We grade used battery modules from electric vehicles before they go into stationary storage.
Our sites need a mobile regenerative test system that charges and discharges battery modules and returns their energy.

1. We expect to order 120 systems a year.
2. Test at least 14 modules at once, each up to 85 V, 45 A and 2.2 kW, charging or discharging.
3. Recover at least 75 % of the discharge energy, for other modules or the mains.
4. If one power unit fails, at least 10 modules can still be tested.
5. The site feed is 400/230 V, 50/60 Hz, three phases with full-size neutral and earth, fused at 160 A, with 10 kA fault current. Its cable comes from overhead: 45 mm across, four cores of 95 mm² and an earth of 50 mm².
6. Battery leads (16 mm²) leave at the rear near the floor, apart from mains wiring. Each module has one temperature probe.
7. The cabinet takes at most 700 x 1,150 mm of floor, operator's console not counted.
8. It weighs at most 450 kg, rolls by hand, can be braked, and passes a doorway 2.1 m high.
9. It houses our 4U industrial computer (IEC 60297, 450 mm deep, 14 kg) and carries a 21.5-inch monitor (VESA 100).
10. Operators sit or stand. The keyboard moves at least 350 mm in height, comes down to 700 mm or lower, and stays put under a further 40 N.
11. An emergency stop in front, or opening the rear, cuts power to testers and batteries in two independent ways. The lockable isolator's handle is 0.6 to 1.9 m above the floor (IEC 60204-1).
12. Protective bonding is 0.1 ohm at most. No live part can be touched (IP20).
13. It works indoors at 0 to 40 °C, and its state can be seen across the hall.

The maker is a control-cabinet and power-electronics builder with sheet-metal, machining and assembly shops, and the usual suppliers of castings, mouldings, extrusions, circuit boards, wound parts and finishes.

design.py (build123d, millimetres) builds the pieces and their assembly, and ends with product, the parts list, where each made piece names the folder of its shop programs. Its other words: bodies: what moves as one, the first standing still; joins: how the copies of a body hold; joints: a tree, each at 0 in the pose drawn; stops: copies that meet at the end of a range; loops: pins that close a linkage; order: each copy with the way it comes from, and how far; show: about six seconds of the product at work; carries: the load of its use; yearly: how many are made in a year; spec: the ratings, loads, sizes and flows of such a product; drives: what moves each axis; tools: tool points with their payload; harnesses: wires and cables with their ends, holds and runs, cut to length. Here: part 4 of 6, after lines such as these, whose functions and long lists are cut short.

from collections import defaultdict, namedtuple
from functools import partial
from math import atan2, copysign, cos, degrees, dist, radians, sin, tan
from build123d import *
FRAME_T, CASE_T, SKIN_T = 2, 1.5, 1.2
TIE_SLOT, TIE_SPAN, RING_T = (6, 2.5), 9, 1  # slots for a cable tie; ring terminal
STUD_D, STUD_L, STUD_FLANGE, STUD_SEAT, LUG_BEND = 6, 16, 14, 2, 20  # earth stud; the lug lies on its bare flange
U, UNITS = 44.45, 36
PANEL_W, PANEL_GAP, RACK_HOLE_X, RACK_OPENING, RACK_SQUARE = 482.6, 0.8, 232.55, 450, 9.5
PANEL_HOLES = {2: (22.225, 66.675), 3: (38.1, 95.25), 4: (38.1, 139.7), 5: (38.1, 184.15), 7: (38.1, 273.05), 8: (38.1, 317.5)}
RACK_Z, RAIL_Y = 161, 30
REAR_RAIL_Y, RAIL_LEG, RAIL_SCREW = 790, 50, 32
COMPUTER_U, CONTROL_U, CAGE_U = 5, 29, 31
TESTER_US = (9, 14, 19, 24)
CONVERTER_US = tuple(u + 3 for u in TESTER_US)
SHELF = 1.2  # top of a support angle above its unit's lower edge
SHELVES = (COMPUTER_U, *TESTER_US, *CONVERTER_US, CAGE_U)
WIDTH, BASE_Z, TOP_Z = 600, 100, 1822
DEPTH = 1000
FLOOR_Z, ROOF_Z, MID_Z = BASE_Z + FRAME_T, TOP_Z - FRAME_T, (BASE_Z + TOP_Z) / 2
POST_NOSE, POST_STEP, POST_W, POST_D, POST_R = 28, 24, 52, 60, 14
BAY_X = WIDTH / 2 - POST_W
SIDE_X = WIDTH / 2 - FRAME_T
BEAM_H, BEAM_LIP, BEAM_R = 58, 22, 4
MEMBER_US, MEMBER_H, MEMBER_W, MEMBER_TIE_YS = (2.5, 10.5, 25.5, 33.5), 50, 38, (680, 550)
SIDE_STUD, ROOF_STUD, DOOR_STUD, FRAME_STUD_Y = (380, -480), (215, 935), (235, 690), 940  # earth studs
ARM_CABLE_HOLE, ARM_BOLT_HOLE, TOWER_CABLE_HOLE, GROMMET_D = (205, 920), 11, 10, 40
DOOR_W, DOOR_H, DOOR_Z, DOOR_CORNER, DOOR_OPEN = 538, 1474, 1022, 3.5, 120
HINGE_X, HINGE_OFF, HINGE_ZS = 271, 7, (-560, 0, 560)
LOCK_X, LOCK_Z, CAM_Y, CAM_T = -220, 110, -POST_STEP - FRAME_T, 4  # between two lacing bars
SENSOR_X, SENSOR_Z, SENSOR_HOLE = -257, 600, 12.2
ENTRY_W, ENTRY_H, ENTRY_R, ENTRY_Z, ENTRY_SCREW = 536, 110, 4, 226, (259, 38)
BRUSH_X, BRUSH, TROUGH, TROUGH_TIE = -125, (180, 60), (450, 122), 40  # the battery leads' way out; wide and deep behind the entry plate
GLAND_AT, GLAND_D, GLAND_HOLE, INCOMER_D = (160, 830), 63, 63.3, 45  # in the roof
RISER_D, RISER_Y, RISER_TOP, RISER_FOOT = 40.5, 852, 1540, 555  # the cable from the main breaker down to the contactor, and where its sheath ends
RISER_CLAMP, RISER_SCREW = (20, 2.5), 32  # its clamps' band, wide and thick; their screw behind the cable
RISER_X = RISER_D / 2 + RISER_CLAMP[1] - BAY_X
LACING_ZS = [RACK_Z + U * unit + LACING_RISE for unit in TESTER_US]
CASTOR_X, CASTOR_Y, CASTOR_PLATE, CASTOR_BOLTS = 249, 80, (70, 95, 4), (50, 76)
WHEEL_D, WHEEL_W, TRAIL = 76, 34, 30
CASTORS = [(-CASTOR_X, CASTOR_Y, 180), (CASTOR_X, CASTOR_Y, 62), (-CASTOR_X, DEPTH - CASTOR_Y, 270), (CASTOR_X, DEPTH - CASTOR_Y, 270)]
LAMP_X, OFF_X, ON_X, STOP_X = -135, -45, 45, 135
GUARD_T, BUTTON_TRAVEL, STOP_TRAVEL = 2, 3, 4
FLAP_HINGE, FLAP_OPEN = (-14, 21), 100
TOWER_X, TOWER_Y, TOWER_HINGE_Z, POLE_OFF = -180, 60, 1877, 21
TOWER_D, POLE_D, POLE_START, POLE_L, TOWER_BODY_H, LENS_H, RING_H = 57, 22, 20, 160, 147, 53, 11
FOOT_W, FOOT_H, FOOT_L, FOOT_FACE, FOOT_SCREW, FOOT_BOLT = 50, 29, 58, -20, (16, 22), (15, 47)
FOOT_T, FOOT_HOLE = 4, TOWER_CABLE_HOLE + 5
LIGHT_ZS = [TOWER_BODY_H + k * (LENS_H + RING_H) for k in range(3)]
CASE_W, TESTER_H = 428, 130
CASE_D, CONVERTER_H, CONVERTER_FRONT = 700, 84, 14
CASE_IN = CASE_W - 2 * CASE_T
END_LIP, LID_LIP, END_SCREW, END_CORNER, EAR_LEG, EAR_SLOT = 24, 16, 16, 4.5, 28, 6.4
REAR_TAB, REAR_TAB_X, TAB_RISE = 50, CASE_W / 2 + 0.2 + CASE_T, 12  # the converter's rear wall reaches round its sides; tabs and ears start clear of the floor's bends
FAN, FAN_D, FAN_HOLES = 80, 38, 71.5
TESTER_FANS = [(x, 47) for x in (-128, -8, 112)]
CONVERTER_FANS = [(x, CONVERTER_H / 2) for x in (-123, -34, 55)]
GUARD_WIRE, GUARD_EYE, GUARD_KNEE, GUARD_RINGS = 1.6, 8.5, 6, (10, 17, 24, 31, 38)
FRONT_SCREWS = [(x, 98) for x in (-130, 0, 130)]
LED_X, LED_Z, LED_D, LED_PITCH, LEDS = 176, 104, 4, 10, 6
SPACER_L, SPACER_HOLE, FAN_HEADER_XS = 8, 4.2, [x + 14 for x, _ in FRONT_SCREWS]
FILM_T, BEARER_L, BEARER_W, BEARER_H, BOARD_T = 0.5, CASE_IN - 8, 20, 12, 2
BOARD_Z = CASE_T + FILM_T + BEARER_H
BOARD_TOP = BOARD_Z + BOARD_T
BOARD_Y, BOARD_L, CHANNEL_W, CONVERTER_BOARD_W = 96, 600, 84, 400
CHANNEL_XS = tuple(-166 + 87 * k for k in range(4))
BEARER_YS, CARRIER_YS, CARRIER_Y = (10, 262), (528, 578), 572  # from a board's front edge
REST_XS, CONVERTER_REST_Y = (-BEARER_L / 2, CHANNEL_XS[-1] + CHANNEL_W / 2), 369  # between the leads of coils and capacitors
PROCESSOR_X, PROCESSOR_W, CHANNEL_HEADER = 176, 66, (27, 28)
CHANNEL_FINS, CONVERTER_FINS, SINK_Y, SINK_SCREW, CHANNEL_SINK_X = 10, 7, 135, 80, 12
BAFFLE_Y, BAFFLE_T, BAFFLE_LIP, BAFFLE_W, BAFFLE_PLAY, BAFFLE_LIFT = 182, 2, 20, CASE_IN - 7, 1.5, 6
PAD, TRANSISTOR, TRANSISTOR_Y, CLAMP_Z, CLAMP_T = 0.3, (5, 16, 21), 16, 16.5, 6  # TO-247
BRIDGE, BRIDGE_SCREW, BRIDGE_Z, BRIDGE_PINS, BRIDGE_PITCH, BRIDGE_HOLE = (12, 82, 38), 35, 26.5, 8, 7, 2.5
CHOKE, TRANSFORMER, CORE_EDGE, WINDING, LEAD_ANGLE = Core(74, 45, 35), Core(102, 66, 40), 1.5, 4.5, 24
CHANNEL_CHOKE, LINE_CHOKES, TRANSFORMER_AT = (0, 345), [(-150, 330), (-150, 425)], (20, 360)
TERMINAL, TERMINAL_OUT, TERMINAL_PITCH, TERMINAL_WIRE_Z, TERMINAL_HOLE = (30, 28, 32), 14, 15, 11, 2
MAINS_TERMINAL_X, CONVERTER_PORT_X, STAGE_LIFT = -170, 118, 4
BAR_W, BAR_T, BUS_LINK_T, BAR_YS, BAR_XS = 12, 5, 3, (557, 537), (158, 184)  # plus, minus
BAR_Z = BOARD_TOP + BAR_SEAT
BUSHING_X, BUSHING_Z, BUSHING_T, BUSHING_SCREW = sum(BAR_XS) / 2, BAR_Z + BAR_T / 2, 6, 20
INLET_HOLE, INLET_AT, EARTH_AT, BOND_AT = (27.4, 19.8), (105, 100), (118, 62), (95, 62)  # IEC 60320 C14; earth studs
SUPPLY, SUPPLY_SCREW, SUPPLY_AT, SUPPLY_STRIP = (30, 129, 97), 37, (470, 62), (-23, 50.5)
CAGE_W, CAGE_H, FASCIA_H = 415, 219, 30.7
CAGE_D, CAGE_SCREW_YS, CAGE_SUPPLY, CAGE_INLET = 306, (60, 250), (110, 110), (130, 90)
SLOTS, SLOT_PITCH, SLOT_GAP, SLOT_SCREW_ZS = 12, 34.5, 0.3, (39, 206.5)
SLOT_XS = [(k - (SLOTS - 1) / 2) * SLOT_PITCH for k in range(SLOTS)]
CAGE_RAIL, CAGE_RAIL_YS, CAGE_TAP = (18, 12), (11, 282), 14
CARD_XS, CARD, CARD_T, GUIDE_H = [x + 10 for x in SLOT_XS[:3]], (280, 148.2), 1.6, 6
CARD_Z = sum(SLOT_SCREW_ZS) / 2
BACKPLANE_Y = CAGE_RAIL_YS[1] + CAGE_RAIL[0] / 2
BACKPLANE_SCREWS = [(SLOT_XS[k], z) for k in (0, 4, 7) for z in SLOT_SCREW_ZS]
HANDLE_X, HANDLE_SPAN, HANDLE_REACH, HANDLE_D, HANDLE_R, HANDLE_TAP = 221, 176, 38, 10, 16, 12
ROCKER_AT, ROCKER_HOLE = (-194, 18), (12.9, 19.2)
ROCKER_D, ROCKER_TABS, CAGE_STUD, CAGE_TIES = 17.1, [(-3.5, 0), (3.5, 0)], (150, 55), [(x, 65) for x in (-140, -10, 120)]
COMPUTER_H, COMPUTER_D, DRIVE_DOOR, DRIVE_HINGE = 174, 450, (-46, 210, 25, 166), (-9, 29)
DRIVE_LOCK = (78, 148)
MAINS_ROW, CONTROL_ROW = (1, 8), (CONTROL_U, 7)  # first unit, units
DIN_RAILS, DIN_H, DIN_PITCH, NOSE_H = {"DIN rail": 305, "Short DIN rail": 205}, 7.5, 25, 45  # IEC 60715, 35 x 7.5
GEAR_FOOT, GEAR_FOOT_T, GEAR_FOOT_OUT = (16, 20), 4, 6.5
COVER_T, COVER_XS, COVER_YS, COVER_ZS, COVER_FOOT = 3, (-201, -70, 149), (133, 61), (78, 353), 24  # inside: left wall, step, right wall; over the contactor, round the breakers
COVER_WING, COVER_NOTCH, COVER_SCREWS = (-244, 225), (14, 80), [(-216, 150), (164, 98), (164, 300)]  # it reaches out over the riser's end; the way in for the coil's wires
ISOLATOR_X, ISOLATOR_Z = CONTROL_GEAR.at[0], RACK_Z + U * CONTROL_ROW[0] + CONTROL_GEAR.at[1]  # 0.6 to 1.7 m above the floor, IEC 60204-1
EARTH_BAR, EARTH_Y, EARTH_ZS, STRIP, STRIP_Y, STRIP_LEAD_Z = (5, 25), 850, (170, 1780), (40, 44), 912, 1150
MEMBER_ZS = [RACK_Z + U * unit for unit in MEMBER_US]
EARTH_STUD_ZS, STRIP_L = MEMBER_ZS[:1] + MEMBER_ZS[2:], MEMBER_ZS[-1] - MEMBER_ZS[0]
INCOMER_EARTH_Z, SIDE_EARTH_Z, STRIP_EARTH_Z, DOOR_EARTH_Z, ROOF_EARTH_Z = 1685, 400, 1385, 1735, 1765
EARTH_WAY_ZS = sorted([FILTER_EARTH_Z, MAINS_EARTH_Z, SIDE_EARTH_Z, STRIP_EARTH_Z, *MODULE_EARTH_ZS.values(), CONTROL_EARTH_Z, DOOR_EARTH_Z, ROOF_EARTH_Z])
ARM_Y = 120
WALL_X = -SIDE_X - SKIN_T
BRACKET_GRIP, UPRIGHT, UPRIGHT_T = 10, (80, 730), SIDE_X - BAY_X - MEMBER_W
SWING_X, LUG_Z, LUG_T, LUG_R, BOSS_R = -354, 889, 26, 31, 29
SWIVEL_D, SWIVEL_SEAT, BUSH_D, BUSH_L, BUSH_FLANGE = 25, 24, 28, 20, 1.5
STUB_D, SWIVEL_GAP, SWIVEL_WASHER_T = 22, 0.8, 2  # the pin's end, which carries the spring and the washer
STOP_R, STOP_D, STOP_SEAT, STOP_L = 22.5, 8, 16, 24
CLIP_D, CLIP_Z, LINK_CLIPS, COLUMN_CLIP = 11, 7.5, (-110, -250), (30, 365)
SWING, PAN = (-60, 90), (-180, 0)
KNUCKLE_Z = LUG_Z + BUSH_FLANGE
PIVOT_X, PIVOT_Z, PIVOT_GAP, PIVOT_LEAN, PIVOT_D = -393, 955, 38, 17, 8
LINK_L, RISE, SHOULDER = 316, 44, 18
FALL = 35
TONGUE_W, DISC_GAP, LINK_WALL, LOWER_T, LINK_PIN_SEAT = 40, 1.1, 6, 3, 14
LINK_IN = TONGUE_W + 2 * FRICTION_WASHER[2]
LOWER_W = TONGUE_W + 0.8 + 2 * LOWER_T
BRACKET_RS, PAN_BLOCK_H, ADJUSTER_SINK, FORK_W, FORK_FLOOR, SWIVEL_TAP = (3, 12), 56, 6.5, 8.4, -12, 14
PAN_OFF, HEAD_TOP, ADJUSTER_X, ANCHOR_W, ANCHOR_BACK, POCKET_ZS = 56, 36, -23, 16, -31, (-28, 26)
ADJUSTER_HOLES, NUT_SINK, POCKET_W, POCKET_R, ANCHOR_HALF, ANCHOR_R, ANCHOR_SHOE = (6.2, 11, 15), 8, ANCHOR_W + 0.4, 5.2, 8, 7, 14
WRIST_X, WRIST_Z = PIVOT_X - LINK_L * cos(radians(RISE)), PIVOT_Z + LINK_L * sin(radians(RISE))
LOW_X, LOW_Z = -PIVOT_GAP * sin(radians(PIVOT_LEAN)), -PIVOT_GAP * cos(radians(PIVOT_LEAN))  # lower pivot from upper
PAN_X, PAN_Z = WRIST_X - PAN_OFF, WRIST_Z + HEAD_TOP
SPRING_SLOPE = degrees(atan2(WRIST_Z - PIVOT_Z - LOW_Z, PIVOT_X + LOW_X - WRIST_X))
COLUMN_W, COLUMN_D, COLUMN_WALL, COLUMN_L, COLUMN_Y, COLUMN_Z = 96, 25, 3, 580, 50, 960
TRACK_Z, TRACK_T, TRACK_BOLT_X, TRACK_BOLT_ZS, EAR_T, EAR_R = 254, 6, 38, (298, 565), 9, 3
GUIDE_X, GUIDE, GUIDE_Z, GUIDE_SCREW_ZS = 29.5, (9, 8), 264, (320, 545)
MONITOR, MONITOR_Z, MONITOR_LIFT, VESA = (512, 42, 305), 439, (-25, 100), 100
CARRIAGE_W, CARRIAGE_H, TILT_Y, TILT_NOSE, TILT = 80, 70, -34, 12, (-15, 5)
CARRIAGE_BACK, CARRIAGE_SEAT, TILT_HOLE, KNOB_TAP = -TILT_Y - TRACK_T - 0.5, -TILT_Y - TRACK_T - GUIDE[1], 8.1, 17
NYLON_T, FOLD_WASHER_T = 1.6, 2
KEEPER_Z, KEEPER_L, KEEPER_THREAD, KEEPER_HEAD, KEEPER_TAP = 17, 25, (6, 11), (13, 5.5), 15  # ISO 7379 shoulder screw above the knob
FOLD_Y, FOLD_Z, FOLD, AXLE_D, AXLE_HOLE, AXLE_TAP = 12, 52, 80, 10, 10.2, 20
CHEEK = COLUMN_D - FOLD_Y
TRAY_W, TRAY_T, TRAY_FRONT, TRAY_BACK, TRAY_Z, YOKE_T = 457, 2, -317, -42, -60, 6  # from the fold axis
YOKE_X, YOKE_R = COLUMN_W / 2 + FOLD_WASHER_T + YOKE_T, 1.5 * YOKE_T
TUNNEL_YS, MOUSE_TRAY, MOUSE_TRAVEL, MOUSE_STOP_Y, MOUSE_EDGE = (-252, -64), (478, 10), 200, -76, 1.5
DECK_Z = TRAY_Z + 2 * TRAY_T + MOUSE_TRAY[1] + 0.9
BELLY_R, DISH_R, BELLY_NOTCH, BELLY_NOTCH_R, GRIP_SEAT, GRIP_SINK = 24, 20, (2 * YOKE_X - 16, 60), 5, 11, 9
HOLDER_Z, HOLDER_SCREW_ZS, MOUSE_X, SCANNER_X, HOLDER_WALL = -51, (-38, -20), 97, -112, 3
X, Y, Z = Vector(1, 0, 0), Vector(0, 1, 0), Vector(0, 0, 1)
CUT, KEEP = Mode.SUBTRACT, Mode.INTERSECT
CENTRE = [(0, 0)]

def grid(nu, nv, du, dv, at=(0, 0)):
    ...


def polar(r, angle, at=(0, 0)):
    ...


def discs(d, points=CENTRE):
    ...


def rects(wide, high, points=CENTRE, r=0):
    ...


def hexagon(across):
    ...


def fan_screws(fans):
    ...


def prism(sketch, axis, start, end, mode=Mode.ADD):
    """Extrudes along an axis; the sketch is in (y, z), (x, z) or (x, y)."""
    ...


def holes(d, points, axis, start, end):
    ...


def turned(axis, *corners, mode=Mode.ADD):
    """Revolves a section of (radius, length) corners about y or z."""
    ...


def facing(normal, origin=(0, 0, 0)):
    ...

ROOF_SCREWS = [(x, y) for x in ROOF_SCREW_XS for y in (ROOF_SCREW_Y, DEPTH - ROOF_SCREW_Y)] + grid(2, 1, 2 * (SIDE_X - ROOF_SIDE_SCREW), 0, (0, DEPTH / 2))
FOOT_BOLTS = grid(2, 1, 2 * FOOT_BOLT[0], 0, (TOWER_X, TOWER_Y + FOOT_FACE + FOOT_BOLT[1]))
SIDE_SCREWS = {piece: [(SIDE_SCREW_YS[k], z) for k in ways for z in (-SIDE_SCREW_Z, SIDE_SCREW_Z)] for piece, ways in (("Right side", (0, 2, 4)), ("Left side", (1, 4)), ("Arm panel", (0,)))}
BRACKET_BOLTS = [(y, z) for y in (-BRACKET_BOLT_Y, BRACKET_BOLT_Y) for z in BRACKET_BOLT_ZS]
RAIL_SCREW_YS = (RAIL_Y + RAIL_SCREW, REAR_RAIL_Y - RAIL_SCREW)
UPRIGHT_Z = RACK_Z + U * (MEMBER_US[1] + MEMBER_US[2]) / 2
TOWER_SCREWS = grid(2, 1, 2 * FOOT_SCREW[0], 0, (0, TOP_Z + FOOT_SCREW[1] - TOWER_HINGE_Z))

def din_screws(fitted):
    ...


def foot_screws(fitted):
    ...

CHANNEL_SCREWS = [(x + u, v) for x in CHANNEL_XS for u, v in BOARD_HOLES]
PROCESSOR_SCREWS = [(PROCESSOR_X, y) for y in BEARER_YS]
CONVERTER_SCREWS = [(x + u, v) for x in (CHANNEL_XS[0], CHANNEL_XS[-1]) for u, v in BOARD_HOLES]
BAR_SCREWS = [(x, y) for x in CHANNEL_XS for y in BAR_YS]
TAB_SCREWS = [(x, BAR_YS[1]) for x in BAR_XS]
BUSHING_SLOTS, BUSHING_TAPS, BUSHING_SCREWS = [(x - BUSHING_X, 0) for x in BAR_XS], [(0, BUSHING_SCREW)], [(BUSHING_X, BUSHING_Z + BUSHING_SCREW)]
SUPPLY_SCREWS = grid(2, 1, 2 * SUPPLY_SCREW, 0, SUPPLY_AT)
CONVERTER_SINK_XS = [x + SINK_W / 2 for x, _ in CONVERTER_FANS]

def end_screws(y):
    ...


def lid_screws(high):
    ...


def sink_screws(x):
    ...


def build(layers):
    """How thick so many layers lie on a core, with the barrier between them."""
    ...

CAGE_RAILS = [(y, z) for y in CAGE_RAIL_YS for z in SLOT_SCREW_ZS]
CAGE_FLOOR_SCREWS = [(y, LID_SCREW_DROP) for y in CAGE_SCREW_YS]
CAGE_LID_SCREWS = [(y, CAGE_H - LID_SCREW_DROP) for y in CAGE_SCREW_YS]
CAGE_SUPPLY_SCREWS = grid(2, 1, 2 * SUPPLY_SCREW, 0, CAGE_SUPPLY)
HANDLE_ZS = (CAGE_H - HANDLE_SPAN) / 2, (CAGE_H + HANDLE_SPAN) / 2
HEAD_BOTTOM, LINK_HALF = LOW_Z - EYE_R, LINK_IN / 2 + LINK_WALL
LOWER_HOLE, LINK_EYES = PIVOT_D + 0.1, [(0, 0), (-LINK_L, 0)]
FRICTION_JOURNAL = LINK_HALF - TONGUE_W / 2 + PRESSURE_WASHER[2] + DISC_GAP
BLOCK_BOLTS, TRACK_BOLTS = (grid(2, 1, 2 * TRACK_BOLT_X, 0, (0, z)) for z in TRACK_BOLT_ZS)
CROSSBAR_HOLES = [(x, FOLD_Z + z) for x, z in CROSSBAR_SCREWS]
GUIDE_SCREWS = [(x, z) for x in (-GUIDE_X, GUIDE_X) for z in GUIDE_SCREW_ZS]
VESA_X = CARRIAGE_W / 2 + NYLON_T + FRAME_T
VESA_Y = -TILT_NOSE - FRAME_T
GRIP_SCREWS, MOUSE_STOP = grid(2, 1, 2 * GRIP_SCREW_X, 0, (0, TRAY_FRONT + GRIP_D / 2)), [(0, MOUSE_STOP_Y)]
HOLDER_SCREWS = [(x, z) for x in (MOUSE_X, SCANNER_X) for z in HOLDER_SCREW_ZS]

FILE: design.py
def dowel(d, long):
    with BuildPart() as pin:
        prism(discs(d), "z", 0, long)
    return pin.part


def make_earth_stud():
    with BuildPart() as stud:
        turned("z", (0, 0), (STUD_FLANGE / 2, 0), (STUD_FLANGE / 2, STUD_SEAT), (STUD_D / 2, STUD_SEAT), (STUD_D / 2, STUD_L), (0, STUD_L))
    return stud.part


def make_swivel_screw():
    with BuildPart() as screw:
        turned("z", (0, -12), (3, -12), (3, 0), (5.25, 0), (5.25, 0.6), (4.4, 2), (2.6, 3.3), (0, 3.3))
        prism(hexagon(4), "z", 1.3, 3.3, CUT)
    return screw.part


def make_cage_nut():
    """Stands on the rail's back; its two spring lips press into the square hole's edges."""
    with BuildPart() as cage:
        prism(rects(12, 13), "z", 0, 6)
        prism(rects(7, 0.5, grid(1, 2, 0, RACK_SQUARE - 0.44)), "z", -FRAME_T, 0)
        holes(6, CENTRE, "z", 0, 6)
    return cage.part


# ======== Where each copy goes, in the order of assembly ========

places, bodies, joins, joints, drives = defaultdict(list), defaultdict(list, frame=[]), [], [], []
studs = {}
HERE, OVER, ABOUT = Location(), Rot(Y=180), Rot(Z=180)


class Group:
    """A sub-assembly; places and ways are given in its own frame."""

    def __init__(self, name, at=HERE, body="frame"):
        self.name, self.at, self.body, self.steps = name, at, body, []

    def place(self, piece, spots=HERE, body=None, **joined):
        """Names the copies; a keyword such as weld="Floor-1" joins each of them to that copy."""
        names = []
        for spot in spots if isinstance(spots, list) else [spots]:
            places[piece].append(self.at * spot)
            names.append(f"{piece}-{len(places[piece])}")
            joins.extend([names[-1], other, how] for how, other in joined.items())
        if (body or self.body) != "frame":
            bodies[body or self.body] += names
        return names

    def step(self, names, way=None, travel=30, **words):
        if way is not None:
            words |= {"from": [round(v, 6) for v in (Rot(*self.at.orientation) * Pos(way)).position], "travel": travel}
        self.steps.append({"put": names, **words})
        return names[0]

    def put(self, piece, spots=HERE, way=None, travel=30, body=None, **joined):
        return self.step(self.place(piece, spots, body, **joined), way, travel)

    def seat(self, piece, out, level, points, travel=20, body=None, **joined):
        """Screws, nuts and washers on the face at that level which looks toward out."""
        return self.put(piece, seats(out, level, points), out, travel, body, **joined)

    def both_sides(self, piece, half, points):
        for side in (-1, 1):
            self.seat(piece, X * side, half * side, points)

    def take(self, group, way=None, travel=30, **words):
        self.step(["@" + group.name], way, travel, **words)
        self.steps.insert(-1, {"group": group.name, "steps": group.steps})

    def point(self, *xyz):
        return list((self.at * Pos(*xyz)).position)


def seats(out, level, points):
    return [facing(out, (level, u, v) if out.X else (u, level, v) if out.Y else (u, v, level)).location for u, v in points]


def joint(name, kind, on, moves, at, axis, limits=None, **words):
    joints.append({"name": name, "type": kind, "on": on, "moves": moves, "at": list(at), "axis": list(axis), **({"range": list(limits)} if limits else {}), **words})


def where(copy):
    piece, number = copy.rsplit("-", 1)
    return places[piece][int(number) - 1]


def rack_z(unit):
    return RACK_Z + unit * U


def bay(unit):
    return Pos(0, RAIL_Y - FRAME_T, rack_z(unit) + SHELF)


def rack_holes(unit, units):
    return [(x, rack_z(unit) + z) for x in (-RACK_HOLE_X, RACK_HOLE_X) for z in PANEL_HOLES[units]]


def weld_stud(group, name, panel, out, level, at):
    """Stud-welded on the bare sheet; a cap keeps powder off its thread and flange."""
    studs[name] = group.seat("Earth stud", out, level, [at], weld=panel)


def nut_stud(group, name):
    """The nut over a stud's ring terminal."""
    at = group.at.inverse() * where(studs[name]) * Pos(Z=STUD_SEAT + RING_T)
    group.put("Earth nut", at, Plane(at).z_dir, 20)

def weld_frame():
    frame, rear = Group("welded frame"), Pos(Y=DEPTH) * ABOUT
    floor = frame.put("Floor", Pos(Z=BASE_Z))
    frame.put("Castor pad", [Pos(0, y, FLOOR_Z) for y in (CASTOR_Y, DEPTH - CASTOR_Y)], Z, weld=floor)
    left, right = Pos(-WIDTH / 2, 0, MID_Z), Pos(WIDTH / 2, 0, MID_Z) * OVER
    frame.put("Front post", [left, right], Z, weld=floor)
    frame.put("Rear post", [rear * right, rear * left], Z, weld=floor)
    for k, side in ((1, -1), (2, 1)):
        beams = frame.place("Side beam", [Pos(side * SIDE_X, DEPTH / 2, z) * (ABOUT if side > 0 else HERE) for z in (FLOOR_Z, ROOF_Z - BEAM_H)])
        frame.step(beams[:1], Z, TOP_Z)
        frame.step(beams[1:], Z, 80)
        members = frame.place("Depth member", [Pos(side * BAY_X, 0, rack_z(u)) * (OVER if side > 0 else HERE) for u in MEMBER_US])
        frame.step(members, X * -side, 60)
        joins.extend([bar, f"{end} post-{k}", "weld"] for bar in beams + members for end in ("Front", "Rear"))
        joins.append([beams[0], floor, "weld"])
    for end, at, way in (("Front", HERE, -Y), ("Rear", rear, Y)):
        beams = frame.place("Cross beam", [at * Pos(Z=FLOOR_Z + BEAM_H) * OVER, at * Pos(Z=ROOF_Z - BEAM_H)])
        frame.step(beams, way)
        joins.extend([beam, f"{end} post-{k}", "weld"] for beam in beams for k in (1, 2))
        joins.append([beams[0], floor, "weld"])
    upright = frame.put("Arm upright", Pos(-SIDE_X, ARM_Y, UPRIGHT_Z), -X)
    joins.extend([upright, f"Depth member-{k}", "weld"] for k in (2, 3))
    bars = frame.place("Lacing bar", [Pos(0, DEPTH - POST_STEP, z) for z in LACING_ZS])
    frame.step(bars, Y, 70)
    joins.extend([bar, f"Rear post-{k}", "weld"] for bar in bars for k in (1, 2))
    weld_stud(frame, "frame", "Depth member-2", X, -BAY_X, (FRAME_STUD_Y, MEMBER_ZS[1]))
    for z in EARTH_STUD_ZS:
        weld_stud(frame, f"earth bar {z:.0f}", members[MEMBER_ZS.index(z)], -X, BAY_X, (EARTH_Y, z))
    return frame


def fit_castors(rack):
    for k, (x, y, turn) in enumerate(CASTORS, 1):
        swivel = Pos(x, y, BASE_Z) * Rot(Z=turn)
        axle = swivel * Pos(TRAIL, 0, WHEEL_D / 2 - BASE_Z)
        rack.step(rack.place("Castor plate", Pos(x, y, BASE_Z)) + rack.place("Castor fork", swivel, f"fork {k}") + rack.place("Castor wheel", axle, f"wheel {k}"), -Z)
        joint(f"castor {k} swivel", "hinge", "frame", f"fork {k}", (x, y, BASE_Z - 15), Z)
        joint(f"castor {k} roll", "hinge", f"fork {k}", f"wheel {k}", axle.position, (*polar(1, turn + 90), 0))
    for u, v in grid(2, 2, *CASTOR_BOLTS):
        bolts = rack.place("Castor bolt", seats(-Z, BASE_Z - CASTOR_PLATE[2], [(x + u, y + v) for x, y, _ in CASTORS]))
        rack.step(bolts, path=[[0, 0, -14.3], [2 * u, 2 * v, 0], [0, 0, -BASE_Z]])


FRONT_ROWS = [(0, 3), (3, 2), (COMPUTER_U, 4), *[(u, 3) for u in TESTER_US], *[(u, 2) for u in CONVERTER_US], (CONTROL_U, 2), (CAGE_U, 5)]


def fit_rails(rack):
    middle = (RAIL_Y + REAR_RAIL_Y) / 2
    for side, front, rear in ((-1, HERE, ABOUT * OVER), (1, OVER, ABOUT)):
        x, z, inward = side * BAY_X, rack_z(UNITS / 2), X * -side
        ladder = Group("left ladder" if side < 0 else "right ladder")
        rails = ladder.place("Rack rail", [Pos(x, RAIL_Y, z) * front, Pos(x, REAR_RAIL_Y, z) * rear])
        angles = ladder.place("Support angle", [Pos(x - side * FRAME_T, middle, rack_z(u)) * (ABOUT if side > 0 else HERE) for u in SHELVES])
        ladder.step(rails[:1])
        ladder.step(angles, inward)
        ladder.step(rails[1:], -inward)
        joins.extend([angle, rail, "weld"] for angle in angles for rail in rails)  # two spot welds to a lap, in a jig
        rack.take(ladder, Z, TOP_Z)
        rack.seat("Lock screw", inward, x - side * FRAME_T, [(y, rack_z(u)) for y in RAIL_SCREW_YS for u in MEMBER_US])
    for out, level, rows, first in ((Y, RAIL_Y + FRAME_T, FRONT_ROWS, 1), (-Y, REAR_RAIL_Y - FRAME_T, [MAINS_ROW, CONTROL_ROW], 2)):
        points = [p for row in rows for p in rack_holes(*row)]
        rack.seat("Cage nut", out, level, [p for p in points if p[0] < 0], 5, clamp=f"Rack rail-{first}")
        rack.seat("Cage nut", out, level, [p for p in points if p[0] > 0], 5, clamp=f"Rack rail-{first + 2}")


def fit_gear(rack, piece, row, fitted, way_through, stud, probes=()):
    panel = Group(piece.lower(), Pos(0, REAR_RAIL_Y, rack_z(row[0])))
    plate = panel.put(piece)
    fit_stud(panel, panel.name, plate, Y, FRAME_T, stud)
    panel.seat("Plate grommet", Y, 0, [way_through], snap=plate)
    for x, z in probes:
        panel.put("Probe socket", Pos(x, FRAME_T, z), Y, snap=plate)
    names = [panel.put(fitted.rail, Pos(fitted.middle, FRAME_T, z), Y) for z in fitted.rows]
    panel.seat("Frame screw", Y, FRAME_T + 1, din_screws(fitted))
    for rail, (z, units) in zip(names, fitted.rows.items()):
        for unit, x in units:
            panel.put(unit, Pos(x, FRAME_T + DIN_H, z), Y, 80, snap=rail)
    panel.put(fitted.unit, Pos(fitted.at[0], FRAME_T, fitted.at[1]) * Rot(Y=fitted.turn), Y, 80)
    panel.seat("Frame screw", Y, FRAME_T + GEAR_FOOT_T, foot_screws(fitted), 130)
    rack.take(panel, turn={"at": [PANEL_W / 2, REAR_RAIL_Y, 0], "axis": list(-Z), "angle": 15}, path=[[0, FRAME_T, 0], [-STUD_L, 0, 0], [0, 240, 0]])  # swung in past the earth bar's studs
    rack.seat("Rack screw", Y, REAR_RAIL_Y + FRAME_T, rack_holes(*row))


def fit_riser(rack):
    heights = MEMBER_ZS[1:3]
    rack.put("Riser clamp", [Pos(RISER_X, RISER_Y, z) for z in heights], X)
    rack.seat("Lock screw", X, RISER_CLAMP[1] - BAY_X, [(RISER_Y + RISER_SCREW, z) for z in heights])


def fit_mains_cover(rack):
    z = rack_z(MAINS_ROW[0])
    rack.put("Mains cover", Pos(0, REAR_RAIL_Y, z), Y, DEPTH - REAR_RAIL_Y + 30)
    rack.seat("Frame screw", Y, REAR_RAIL_Y + FRAME_T + COVER_T, [(u, z + v) for u, v in COVER_SCREWS], 130)


def fit_earth_bar(rack):
    """It lies on the bare flanges of three studs, which bond it to the frame."""
    face = BAY_X - STUD_SEAT - EARTH_BAR[0]
    rack.put("Earth bar", Pos(BAY_X - STUD_SEAT, EARTH_Y, EARTH_ZS[0]), -X)
    rack.seat("Earth nut", -X, face, [(EARTH_Y, z) for z in EARTH_STUD_ZS])
    rack.seat("Main earth screw", -X, face - 2 * RING_T, [(EARTH_Y, INCOMER_EARTH_Z)])
    rack.seat("Earth screw", -X, face - RING_T, [(EARTH_Y, z) for z in EARTH_WAY_ZS])
    nut_stud(rack, "frame")


def fit_stud(group, name, *place):
    weld_stud(group, name, *place)
    nut_stud(group, name)


def fit_fans(group, name, y, fans):
    for k, (x, z) in enumerate(fans, 1):
        at, fan = Pos(x, y + CASE_T, z), f"{name} fan {k}"
        pair = group.place("Fan frame", at) + group.place("Fan rotor", at, fan)
        group.step(pair, Y, 45)
        joint(fan, "hinge", "frame", fan, group.point(x, y + FAN_D / 2, z), Y)
        drives.append({"joint": fan, "by": pair, "rated": 0.012, "peak": 0.025, "speed": 36000, "brake": False})
    group.put("Fan guard", [Pos(x, y, z) for x, z in fans], -Y)
    group.seat("Fan screw", -Y, y - GUARD_WIRE, fan_screws(fans))


def fit_toroid(group, name, board, at, core, piece, *layers):
    coil = Group(name, group.at * Pos(*at, BOARD_T + core.high / 2 + build(sum("winding" in layer for layer in layers))))
    under = coil.put(piece)
    for layer in layers:
        under = coil.step(coil.place(layer, glue=under), in_place="wound")  # the glue is the varnish in which it is dipped
        if "winding" in layer:
            joins.append([under, board, "solder"])
    joins.append([under, board, "glue"])  # bedded in silicone, so that the leads carry no weight
    group.take(coil, Z, 100)


def fit_bushing(group, y):
    group.put("Bar bushing", Pos(BUSHING_X, y - CASE_T, BUSHING_Z), -Y)
    group.seat("Screw M3x8", Y, y, BUSHING_SCREWS)


def line_tray(case, tray, rest_y):
    film = case.put("Insulating film", Pos(0, BOARD_Y, CASE_T), Z, 140, glue=tray)
    case.put("Coil rest", Pos(0, BOARD_Y + rest_y, CASE_T + FILM_T), Z, 140, glue=film)
    case.put("Board bearer", [Pos(0, BOARD_Y + y, CASE_T + FILM_T) for y in BEARER_YS], Z, 140)
    case.put("Bar carrier", Pos(0, BOARD_Y + CARRIER_Y, CASE_T + FILM_T), Z, 140)


def build_channel(name, at):
    channel, z = Group(name, at), BOARD_T + CLAMP_Z
    board = channel.put("Channel board")
    channel.seat("Bar terminal", Z, BOARD_T, [(0, y) for y in BAR_YS], 60, solder=board)
    fit_toroid(channel, f"{name} choke", board, CHANNEL_CHOKE, CHOKE, "Choke core", "Choke winding")
    sink = channel.put("Channel heat sink", Pos(CHANNEL_SINK_X, SINK_Y, BOARD_T), Z, 70)
    channel.seat("Screw M4x12", -Z, 0, sink_screws(CHANNEL_SINK_X))
    channel.put("Thermal pad", Pos(CHANNEL_SINK_X, SINK_Y, z), X, glue=sink)
    x = CHANNEL_SINK_X + PAD
    channel.put("Transistor", [Pos(x, SINK_Y + side * TRANSISTOR_Y, z) for side in (-1, 1)], Z, 100, solder=board)
    channel.put("Clamp bar", Pos(x + TRANSISTOR[0], SINK_Y, z), X)
    channel.seat("Clamp screw", X, x + TRANSISTOR[0] + CLAMP_T, [(SINK_Y, z)], 40)
    return channel


def build_tester(k, unit):
    name = f"tester {k}"
    case = Group(name, bay(unit))
    line_tray(case, case.put("Tester tray"), CHANNEL_CHOKE[1])
    for n, x in enumerate(CHANNEL_XS, 1):
        case.take(build_channel(f"{name} channel {n}", case.at * Pos(x, BOARD_Y, BOARD_Z)), Z, 140)
    case.put("Processor board", Pos(PROCESSOR_X, BOARD_Y, BOARD_Z), Z, 140)
    case.seat("Board screw", Z, BOARD_TOP, [(x, BOARD_Y + y) for x, y in CHANNEL_SCREWS + PROCESSOR_SCREWS], 140)
    for bar in ("Plus bar", "Minus bar"):
        case.put(bar, Pos(0, BOARD_Y, BAR_Z), Z, 140)
    case.seat("Bar screw", Z, BAR_Z + BAR_T, [(x, BOARD_Y + y) for x, y in BAR_SCREWS], 140)
    case.put("Auxiliary supply", Pos(CASE_IN / 2, *SUPPLY_AT), Z, 140)
    case.seat("Case screw", X, CASE_W / 2, SUPPLY_SCREWS)

    front, strip = Group(f"{name} front", case.at), Group(f"{name} front board", case.at)
    panel = front.put("Tester front")
    front.put("Light pipe", Pos(LED_X, 0, LED_Z), Y, press=panel)
    board = strip.put("Front board", Pos(Y=CASE_T + SPACER_L + CARD_T) * Rot(X=90))
    strip.put("Board spacer", [Pos(x, CASE_T, z) for x, z in FRONT_SCREWS], -Y, solder=board)
    front.take(strip, Y, 30)
    front.seat("Case screw", -Y, 0, FRONT_SCREWS)
    fit_fans(front, name, 0, TESTER_FANS)
    case.take(front, -Y, 60)
    for side, turn in ((-1, OVER), (1, HERE)):
        case.put("Tester ear", Pos(side * CASE_W / 2, 0, 1.5 * U - SHELF) * turn, X * side)
    case.both_sides("Screw M3x8", CASE_W / 2 + FRAME_T, end_screws(END_SCREW))

    rear, lid = Group(f"{name} rear", case.at * Pos(Y=CASE_D)), Group(f"{name} lid", case.at)
    panel = rear.put("Tester rear")
    fit_stud(rear, f"{name} inlet", panel, -Y, -CASE_T, EARTH_AT)
    fit_stud(rear, name, panel, Y, 0, BOND_AT)
    fit_bushing(rear, 0)
    rear.put("Mains inlet", Pos(INLET_AT[0], 0, INLET_AT[1]), Y, snap=panel)
    case.take(rear, Y, 90)
    lid.put("Air baffle", Pos(Y=BAFFLE_Y), -Z, glue=lid.put("Tester lid"))  # on acrylic tape
    case.take(lid, Z, 140)
    case.both_sides("Case screw", CASE_W / 2, end_screws(CASE_D - END_SCREW) + lid_screws(TESTER_H))
    return case


def build_converter(k, unit):
    name = f"converter {k}"
    case = Group(name, bay(unit))
    tray = case.put("Converter tray")
    case.put("Converter front", Pos(Y=CONVERTER_FRONT), -Y, 60, weld=tray)  # spot-welded
    fit_stud(case, name, tray, Y, CASE_D, EARTH_AT)
    fit_bushing(case, CASE_D)
    fit_fans(case, name, CONVERTER_FRONT, CONVERTER_FANS)
    line_tray(case, tray, CONVERTER_REST_Y)

    stage, z = Group(f"{name} power stage", case.at * Pos(0, BOARD_Y, BOARD_Z)), BOARD_T + BRIDGE_Z
    board = stage.put("Converter board")
    stage.seat("Bar terminal", Z, BOARD_T, TAB_SCREWS, 80, solder=board)
    for n, x in enumerate(CONVERTER_SINK_XS, 1):
        bridge = Group(f"{name} bridge {n}", stage.at)
        bridge.put("Converter heat sink", Pos(x, SINK_Y, BOARD_T))
        bridge.put("Bridge module", Pos(x, SINK_Y, z), X, solder=board)
        bridge.seat("Module screw", X, x + 4, grid(2, 1, 2 * BRIDGE_SCREW, 0, (SINK_Y, z)))
        stage.take(bridge, Z, 80)
    stage.seat("Screw M4x12", -Z, 0, [p for x in CONVERTER_SINK_XS for p in sink_screws(x)])
    stage.put("Power terminal", Pos(MAINS_TERMINAL_X, BOARD_L, BOARD_T), Z, 80, solder=board)
    for n, at in enumerate(LINE_CHOKES, 1):
        fit_toroid(stage, f"{name} choke {n}", board, at, CHOKE, "Choke core", "Choke winding")
    fit_toroid(stage, f"{name} transformer", board, TRANSFORMER_AT, TRANSFORMER, "Transformer core", "Primary winding", "Transformer barrier", "Secondary winding")
    case.take(stage, path=[[0, 0, STAGE_LIFT], [0, -LID_LIP - TERMINAL_OUT, 0], [0, 0, 90]])  # the mains terminal enters its window with the board still lifted
    case.seat("Board screw", Z, BOARD_TOP, [(x, BOARD_Y + y) for x, y in CONVERTER_SCREWS], 90)
    case.put("Converter bar", [Pos(x, BOARD_Y + y, BAR_Z) for x, y in TAB_SCREWS], Y, 100)
    case.seat("Bar screw", Z, BAR_Z + BAR_T, [(x, BOARD_Y + y) for x, y in TAB_SCREWS], 90)
    case.put("Converter lid", HERE, Z)
    for screw, half, at in zip(("Case screw", "Screw M3x8"), (CASE_W / 2, REAR_TAB_X), lid_screws(CONVERTER_H)):
        case.both_sides(screw, half, [at])
    return case


def build_cage():
    """Toothed washers carry the earth from the shell to the sides, from these to rails and lid, and from the rails to the covers."""
    cage, outer = Group("card cage", bay(CAGE_U)), CAGE_W / 2 + FRAME_T
    cage.put("Cage right side", Pos(X=CAGE_W / 2))
    cage.put("Auxiliary supply", Pos(CAGE_W / 2, *CAGE_SUPPLY), -X)
    cage.seat("Case screw", X, outer, CAGE_SUPPLY_SCREWS)
    cage.put("Cage rail", [Pos(0, y, z) for y, z in CAGE_RAILS], -X)
    cage.put("Cage left side", Pos(X=-CAGE_W / 2), -X)
    cage.both_sides("Rail screw", outer, CAGE_RAILS)
    cage.put("Cage handle", [Pos(x, 0, CAGE_H / 2) for x in (-HANDLE_X, HANDLE_X)], -Y)
    cage.seat("Handle screw", Y, FRAME_T, [(x, z) for x in (-HANDLE_X, HANDLE_X) for z in HANDLE_ZS])
    for k, (z, up) in enumerate(zip(SLOT_SCREW_ZS, (1, -1)), 1):
        guides = cage.place("Card guide", seats(Z * up, z + up * CAGE_RAIL[1] / 2, [(x, sum(CAGE_RAIL_YS) / 2) for x in CARD_XS]))
        cage.step(guides, Z * up, 20)
        joins.extend([guide, f"Cage rail-{rail}", "press"] for guide in guides for rail in (k, k + 2))
    back = Group("backplane", cage.at)
    board = back.put("Backplane", Pos(0, BACKPLANE_Y + CARD_T, CARD_Z) * Rot(X=90))
    back.put("Card socket", [Pos(x, BACKPLANE_Y, CARD_Z) for x in CARD_XS], -Y, solder=board)
    cage.take(back, Y, 30)
    cage.seat("Case screw", Y, BACKPLANE_Y + CARD_T, BACKPLANE_SCREWS)
    cage.take(skin("Cage shell", cage.at, -Y, CAGE_D - CASE_T, CAGE_STUD), Y, CAGE_D + 20)
    cage.both_sides("Bonding screw", outer, CAGE_FLOOR_SCREWS)
    shell = "Cage shell-1"
    cage.put("Rocker switch", Plane((ROCKER_AT[0], 0, ROCKER_AT[1]), x_dir=Z, z_dir=-Y).location, -Y, snap=shell)
    cage.put("Mains inlet", Pos(CAGE_INLET[0], CAGE_D, CAGE_INLET[1]), Y, snap=shell)
    for piece, x in zip(("Controller card", "Logger card", "Logger card"), CARD_XS):
        cage.put(piece, Pos(x - CARD_T / 2, FRAME_T + 0.5, CARD_Z) * Plane.YZ.location, -Y, CAGE_D)
    for x in SLOT_XS:
        cage.put("Slot cover", Pos(X=x), -Y)
    cage.seat("Bonding screw", -Y, 0, [(x, z) for x in SLOT_XS for z in SLOT_SCREW_ZS])
    cage.put("Cage lid", HERE, Z)
    cage.both_sides("Bonding screw", outer, CAGE_LID_SCREWS)
    return cage


def fit_computer(rack):
    at = bay(COMPUTER_U)
    fixed = [name for piece in ("Computer", "Computer filter", "Computer ports") for name in rack.place(piece, at)]
    door = [name for piece in ("Drive door", "Drive window") for name in rack.place(piece, at, "drive door")]
    rack.step(fixed + door + rack.place("Drive lock", at * Pos(DRIVE_LOCK[0], 0, DRIVE_LOCK[1]), "drive door"), -Y, 520)
    joint("drive door", "hinge", "frame", "drive door", (at * Pos(80, *DRIVE_HINGE)).position, X, (0, 90), holds_by=["Drive door-1", "Computer-1"])


def build_controls():
    panel = Group("control panel", Pos(0, RAIL_Y, rack_z(CONTROL_U)))
    panel.put("Control panel")
    lamp = Pos(LAMP_X, -CASE_T, U)
    panel.step(panel.place("Power lamp", lamp) + panel.place("Lamp lens", lamp), -Y, 60)
    for name, x in (("Off", OFF_X), ("On", ON_X)):
        face, seat, button, flap = Pos(x, -CASE_T, U), Pos(x, -CASE_T - GUARD_T, U), f"{name.lower()} button", f"{name.lower()} flap"
        guard, cover = panel.place("Button guard", face), panel.place("Button flap", face, flap)
        panel.step(guard + cover + panel.place("Button body", seat) + panel.place(f"{name} button", seat, button), -Y, 60)
        joint(flap, "hinge", "frame", flap, panel.point(x, FLAP_HINGE[0] - CASE_T, U + FLAP_HINGE[1]), -X, (0, FLAP_OPEN), holds_by="hand")
        joint(button, "slide", "frame", button, panel.point(x, -CASE_T, U), Y, (0, BUTTON_TRAVEL), after={flap: FLAP_OPEN})
    seat = Pos(STOP_X, -CASE_T - GUARD_T, U)
    panel.step(panel.place("Stop guard", Pos(STOP_X, -CASE_T, U)) + panel.place("Stop body", seat) + panel.place("Stop mushroom", seat, "emergency stop"), -Y, 60)
    joint("emergency stop", "slide", "frame", "emergency stop", panel.point(STOP_X, -CASE_T, U), Y, (0, STOP_TRAVEL), holds_by=["Stop mushroom-1", "Stop body-1"])
    panel.seat("Ring nut", Y, 0, [(x, U) for x in (LAMP_X, OFF_X, ON_X, STOP_X)], 60)
    return panel


def build_tower():
    tower = Group("signal tower", Pos(TOWER_X, TOWER_Y, TOWER_HINGE_Z))
    tower.put("Tower foot", Pos(0, FOOT_FACE, TOP_Z - TOWER_HINGE_Z))
    names = tower.place("Tower hinge") + tower.place("Tower pole", body="tower")
    for piece, z in zip(("Tower body", "Green light", "Amber light", "Red light"), (0, *LIGHT_ZS)):
        names += tower.place(piece, Pos(POLE_OFF, 0, POLE_START + POLE_L + z), "tower")
    tower.step(names, Y, 70)
    tower.seat("Frame screw", -Y, FOOT_FACE, TOWER_SCREWS)
    joint("tower fold", "hinge", "frame", "tower", tower.point(0, 0, 0), -Y, (0, 90), holds_by=["Tower pole-1", "Tower hinge-1"])
    return tower


def skin(piece, at, inward, inside, stud):
    """A panel with its earth stud."""
    panel = Group(piece.lower(), at)
    fit_stud(panel, panel.name, panel.put(piece), inward, inside, stud)
    return panel


def side_screws(piece):
    return [(DEPTH / 2 + y, MID_Z + z) for y, z in SIDE_SCREWS[piece]]


def fit_sides(rack):
    """Last of all: the tower's lead and the console's cables are tied and plugged from the open sides."""
    for side, piece in ((-1, "Left side"), (1, "Right side")):
        rack.take(skin(piece, Pos(-side * WALL_X, DEPTH / 2, MID_Z), X * -side, -side * SKIN_T, SIDE_STUD), X * side, 40)
        rack.seat("Frame screw", X * side, -side * WALL_X, side_screws(piece))


def fit_roof(rack):
    roof = skin("Roof", Pos(Z=ROOF_Z), -Z, 0, ROOF_STUD)
    roof.seat("Tower grommet", -Z, FRAME_T, [(TOWER_X, TOWER_Y)], snap="Roof-1")
    roof.seat("Mains gland", Z, FRAME_T, [GLAND_AT])
    roof.seat("Gland nut", -Z, 0, [GLAND_AT])
    rack.take(roof, Z, 40)
    rack.seat("Frame screw", Z, TOP_Z, ROOF_SCREWS)
    rack.take(build_tower(), Z, 30)
    rack.seat("Frame screw", Z, TOP_Z + FOOT_T, FOOT_BOLTS)


def fit_cable_entry(rack):
    entry = Group("cable entry", Pos(0, DEPTH - POST_STEP, ENTRY_Z))
    plate = entry.put("Entry plate")
    entry.put("Brush entry", Pos(BRUSH_X, FRAME_T, 0), Y, snap=plate)
    rack.take(entry, Y, 50)
    rack.seat("Lock screw", Y, DEPTH - POST_STEP + FRAME_T, grid(2, 2, 2 * ENTRY_SCREW[0], 2 * ENTRY_SCREW[1], (0, ENTRY_Z)))


HINGES = [Pos(HINGE_X, DEPTH + HINGE_OFF, DOOR_Z + z) for z in HINGE_ZS]


def fit_door(rack):
    rack.put("Door interlock", Pos(SENSOR_X, DEPTH - POST_STEP, MID_Z + SENSOR_Z), Y, 70)
    rack.seat("Interlock nut", -Y, DEPTH - POST_STEP - FRAME_T, [(SENSOR_X, MID_Z + SENSOR_Z)], 45)
    door = Group("rear door", Pos(0, DEPTH, DOOR_Z), "rear door")
    panel = door.put("Rear door")
    door.put("Hinge socket leaf", [door.at.inverse() * at for at in HINGES], Y, weld=panel)
    fit_stud(door, door.name, panel, -Y, -SKIN_T, DOOR_STUD)
    lock, isolator = Pos(LOCK_X, 0, LOCK_Z), Pos(ISOLATOR_X, 0, ISOLATOR_Z - DOOR_Z)
    door.step(door.place("Lock housing", lock) + door.place("Lock knob", lock, "door lock"), Y, 50)
    door.step(door.place("Isolator plate", isolator) + door.place("Isolator handle", isolator), Y, 70)
    door.seat("Ring nut", -Y, -SKIN_T, [(LOCK_X, LOCK_Z), (ISOLATOR_X, ISOLATOR_Z - DOOR_Z)], 40)
    rack.steps += [{"group": door.name, "steps": door.steps},
                   {"put": ["@" + door.name], "turn": {"at": list(HINGES[1].position), "axis": list(-Z), "angle": 90}, "path": [[0, 0, 27], [0, 80, 0]]}]
    rack.put("Lock cam", door.at * lock, -Y, 80, "door lock")
    rack.seat("Lock screw", -Y, DEPTH + CAM_Y - CAM_T, [(LOCK_X, DOOR_Z + LOCK_Z)], 80, "door lock")
    joint("rear door", "hinge", "frame", "rear door", HINGES[1].position, -Z, (0, DOOR_OPEN), after={"door lock": 90}, lifts_off=True)
    joint("door lock", "hinge", "rear door", "door lock", door.point(LOCK_X, 0, LOCK_Z), Y, (0, 90), holds_by=["Lock knob-1", "Lock housing-1"])


def fit_bush(group, owner, at):
    group.put("Swivel bush", at, Z, press=owner)
    group.put("Stop pin", at * Pos(-STOP_R, 0, -STOP_SEAT), Z, press=owner)


def close_swivel(rack, x, z, body):
    """The spring draws the turning part down on the bush's flange."""
    end = z - BUSH_L - SWIVEL_GAP
    rack.put("Swivel spring", Pos(x, ARM_Y, end), -Z, 80, body)
    rack.seat("Swivel washer", -Z, end, [(x, ARM_Y)], 80, body)
    rack.seat("Swivel screw", -Z, end - SWIVEL_WASHER_T, [(x, ARM_Y)], 80, body)


def bushed(piece, at, bush, inside):
    link = Group(piece.lower(), at, piece.lower())
    owner = link.put(piece)
    for side in (-1, 1):
        link.seat(bush, Y * side, side * inside / 2, LINK_EYES, press=owner)
    return link


def build_linkage():
    """At the top, level and bottom the gas spring lifts with 33, 44 and 33 N m against 31, 43 and 35 N m of weight and payload; with the tray empty 26, 36 and 29,
    with 50 N on it 37, 52 and 42. Its friction piston, the washers and the greased bushes hold about 18 N m either way."""
    pivot, wrist, low, slope = Pos(PIVOT_X, ARM_Y, PIVOT_Z), Pos(WRIST_X, ARM_Y, WRIST_Z), Pos(LOW_X, 0, LOW_Z), Rot(Y=RISE)
    pivots = [(PIVOT_X, PIVOT_Z), (WRIST_X, WRIST_Z)]
    along = Vector(cos(radians(SPRING_SLOPE)), 0, -sin(radians(SPRING_SLOPE)))
    spring = Group("gas spring", wrist, "head")
    anchor = spring.put("Spring anchor")
    spring.step(spring.place("Gas spring tube", Rot(Y=SPRING_SLOPE), "spring tube") + spring.place("Gas spring rod", Rot(Y=SPRING_SLOPE), "spring rod"), along)
    spring.seat("Anchor pin", Y, -ANCHOR_W / 2, CENTRE, 30, press=anchor)  # only a light drive fit; the pivot screws' tips keep it in
    arm = Group("linkage")
    head = arm.put("Arm head", wrist, body="head")
    arm.body = "head"
    fit_bush(arm, head, Pos(PAN_X, ARM_Y, PAN_Z))
    arm.take(spring, X, 50)
    arm.seat("Adjuster screw", Z, PAN_Z - ADJUSTER_SINK, [(WRIST_X + ADJUSTER_X, ARM_Y)], 90)
    arm.seat("Adjuster nut", -Z, WRIST_Z + HEAD_BOTTOM + NUT_SINK, [(WRIST_X + ADJUSTER_X, ARM_Y)])
    base = Group("knuckle", Pos(SWING_X, ARM_Y, KNUCKLE_Z), "knuckle")
    knuckle = base.put("Knuckle")
    base.put("Swivel pin", HERE, -Z, press=knuckle)
    arm.take(base, X, 50)
    arm.take(bushed("Lower link", pivot * low * slope, "Lower bush", LOWER_W - 2 * LOWER_T), -Z, 90)
    for (x, z), body, owner in zip(pivots, ("knuckle", "head"), (knuckle, head)):
        arm.seat("Link pin", -Y, ARM_Y + LOWER_W / 2, [(x + LOW_X, z + LOW_Z)], 60, body, press=owner)
    for at, body in zip(pivots, ("knuckle", "head")):
        arm.seat("Friction washer", Y, ARM_Y + TONGUE_W / 2, [at], body=body)
    arm.take(bushed("Upper link", pivot * slope, "Upper bush", LINK_IN), Z, 150)  # nothing inside it is sprung, and its front wall has 3.9 of play
    for at, body, owner in zip(pivots, ("knuckle", "head"), (knuckle, head)):
        arm.seat("Pivot screw", -Y, ARM_Y - TONGUE_W / 2, [at], 30, body, glue=owner)  # thread-locking adhesive
        screw = Group(f"{body} friction screw", seats(Y, ARM_Y + TONGUE_W / 2, [at])[0], body)
        screw.put("Friction screw", glue=owner)
        screw.seat("Disc spring", -Z, FRICTION_JOURNAL, CENTRE, 30)
        screw.seat("Pressure washer", -Z, FRICTION_JOURNAL - DISC_GAP, CENTRE, 30)
        arm.take(screw, Y, 30)
    arm.put("Cable clip", [pivot * slope * at for at in seats(Y, LINK_HALF, [(x, 0) for x in LINK_CLIPS])], Y, body="upper link", glue="Upper link-1")
    joint("arm swing", "hinge", "frame", "knuckle", (SWING_X, ARM_Y, LUG_Z), Z, SWING, after={"pan": -90}, holds_by=["Swivel bush-1", "Knuckle-1"])
    joint("arm lift", "hinge", "knuckle", "upper link", pivot.position, Y, (-RISE - FALL, 0), holds_by=["Friction washer-1", "Upper link-1"])
    joint("wrist", "hinge", "upper link", "head", wrist.position, Y)
    joint("lower link", "hinge", "knuckle", "lower link", (pivot * low).position, Y)
    joint("spring eye", "hinge", "head", "spring tube", wrist.position, Y)
    joint("spring stroke", "slide", "spring tube", "spring rod", wrist.position + along * 200, along)
    loops = [{"between": ["lower link", "head"], "at": list((wrist * low).position), "axis": list(Y)},
             {"between": ["spring rod", "knuckle"], "at": list((pivot * low).position), "axis": list(Y)}]
    return arm, loops

def build_tray(at):
    tray = Group("keyboard tray", at, "tray")
    floor = tray.put("Tray floor")
    tray.put("Tray deck", HERE, Z, weld=floor)
    tray.put("Tray yoke", HERE, -Z, 90, weld=floor)
    tray.put("Tray belly", HERE, -Z, glue=floor)
    tray.put("Tray grip", HERE, -Z)
    tray.seat("Screw M4x12", -Z, TRAY_Z - GRIP_SEAT, GRIP_SCREWS, 30)
    tray.put("Wrist rest", HERE, Z, glue=floor)
    tray.put("Mouse tray", HERE, -X, 500, "mouse tray")
    tray.seat("Rack screw", -Z, TRAY_Z - YOKE_T, MOUSE_STOP)
    joint("tray fold", "hinge", "column", "tray", tray.point(0, 0, 0), -X, (0, FOLD), after={"monitor height": MONITOR_LIFT[1]}, holds_by=["Fold washer-1", "Tray yoke-1"])
    joint("mouse tray", "slide", "tray", "mouse tray", tray.point(0, sum(TUNNEL_YS) / 2, DECK_Z - 8), X, (-MOUSE_TRAVEL, MOUSE_TRAVEL))
    return tray


def fit_arm(rack):
    panel = Group("arm panel", Pos(WALL_X, DEPTH / 2, MID_Z))
    panel.seat("Grommet", X, 0, [(ARM_CABLE_HOLE[0] - DEPTH / 2, ARM_CABLE_HOLE[1] - MID_Z)], snap=panel.put("Arm panel"))
    rack.take(panel, -X, 40)
    rack.seat("Lock screw", -X, WALL_X, side_screws("Arm panel"))
    bracket = Group("wall bracket", Pos(SWING_X, ARM_Y, LUG_Z))
    fit_bush(bracket, bracket.put("Wall bracket"), HERE)
    rack.take(bracket, -X, 30)
    rack.seat("Bracket bolt", -X, WALL_X - BRACKET_GRIP, [(ARM_Y + y, z) for y, z in BRACKET_BOLTS], 40)
    linkage, loops = build_linkage()
    rack.take(linkage, Z, 40)
    close_swivel(rack, SWING_X, LUG_Z, "knuckle")

    column = Group("column", Pos(PAN_X, COLUMN_Y, COLUMN_Z), "column")
    joint("pan", "hinge", "head", "column", (PAN_X, ARM_Y, PAN_Z), Z, PAN, holds_by=["Swivel bush-2", "Pan block-1"])
    tube = column.put("Column")
    column.put("Column cap", Pos(0, COLUMN_D / 2, COLUMN_L), Z, glue=tube)
    column.put("Cable clip", seats(Y, COLUMN_D, [COLUMN_CLIP])[0] * Rot(Z=-90), Y, glue=tube)
    column.put("Track plate", HERE, -Y)
    swivel = Pos(0, ARM_Y - COLUMN_Y, PAN_Z + BUSH_FLANGE - COLUMN_Z)
    pan_block = column.put("Pan block", swivel, Y)
    column.put("Swivel pin", swivel, -Z, press=pan_block)
    column.seat("Pan block bolt", Y, COLUMN_D + EAR_T, BLOCK_BOLTS, 50)
    column.seat("Track bolt", Y, COLUMN_WALL, TRACK_BOLTS, 50)
    column.put("Guide strip", [Pos(x, -TRACK_T, 0) for x in (-GUIDE_X, GUIDE_X)], -Y)
    column.seat("Guide screw", -Y, -TRACK_T - GUIDE[1], GUIDE_SCREWS)
    tilt, fold = Pos(0, TILT_Y, MONITOR_Z), Pos(0, FOLD_Y, FOLD_Z)
    carriage, keeper = column.put("Carriage", tilt, -Y, body="carriage"), [(0, MONITOR_Z + KEEPER_Z)]
    column.seat("Keeper washer", Y, COLUMN_WALL, keeper, 50, "carriage")
    column.seat("Keeper spring", Y, COLUMN_WALL + NYLON_T, keeper, 50, "carriage")
    column.seat("Keeper screw", Y, TILT_Y + CARRIAGE_BACK, keeper, 50, "carriage", glue=carriage)  # thread-locking adhesive
    column.put("Clamp knob", Pos(0, COLUMN_WALL, MONITOR_Z), Y, 50, "carriage")
    joint("monitor height", "slide", "column", "carriage", column.point(0, -TRACK_T, MONITOR_Z), Z, MONITOR_LIFT, holds_by=["Clamp knob-1", "Column-1"])
    column.put("Crossbar", fold, Y)
    column.seat("Frame screw", -Y, COLUMN_D - COLUMN_WALL, CROSSBAR_HOLES, 50)
    for side in (-1, 1):
        column.seat("Fold washer", X * side, side * COLUMN_W / 2, [(FOLD_Y, FOLD_Z)])
    column.take(build_tray(column.at * fold), -Y, 80)
    column.put("Fold axle", fold, X, 120, "tray")
    for side in (-1, 1):
        column.seat("Fold bolt", X * side, side * YOKE_X, [(FOLD_Y, FOLD_Z)], body="tray")
    column.put("Mouse holder", fold * Pos(X=MOUSE_X), Z, 100)
    column.put("Scanner holder", fold * Pos(X=SCANNER_X), Z, 100)
    column.seat("Holder screw", -Y, COLUMN_D - HOLDER_WALL, [(x, FOLD_Z + z) for x, z in HOLDER_SCREWS], 60)
    rack.take(column, Z, 30)
    close_swivel(rack, PAN_X, PAN_Z, "column")

    screen = Group("monitor", column.at * tilt, "monitor")
    screen.step(screen.place("Monitor", Pos(Y=VESA_Y)) + screen.place("Screen", Pos(Y=VESA_Y)))
    screen.put("Monitor bracket", HERE, Y)
    screen.seat("Screw M4x12", Y, -TILT_NOSE, grid(2, 2, VESA, VESA))
    _, *axis = screen.point(0, 0, 0)
    for side in (-1, 1):
        rack.seat("Tilt washer", X * side, PAN_X + side * CARRIAGE_W / 2, [axis], body="carriage")
    rack.take(screen, -Y, 60)
    rack.seat("Tilt bolt", -X, PAN_X - VESA_X, [axis], 110, "monitor")
    rack.seat("Tilt nut", X, PAN_X + VESA_X, [axis], body="monitor")
    joint("monitor tilt", "hinge", "carriage", "monitor", screen.point(0, 0, 0), X, TILT, holds_by=["Tilt washer-1", "Monitor bracket-1"])
    rack.put("Keyboard", column.at * fold * Pos(0, TUNNEL_YS[0] + 8, DECK_Z), Z, 60, "tray", glue="Tray deck-1")  # on adhesive hook-and-loop pads, and can be lifted off
    rack.put("Mouse", column.at * fold * Pos(MOUSE_X, CHEEK - HOLDER_WALL, HOLDER_Z + HOLDER_WALL), Z, 100, "column", rests="Mouse holder-1")
    return loops
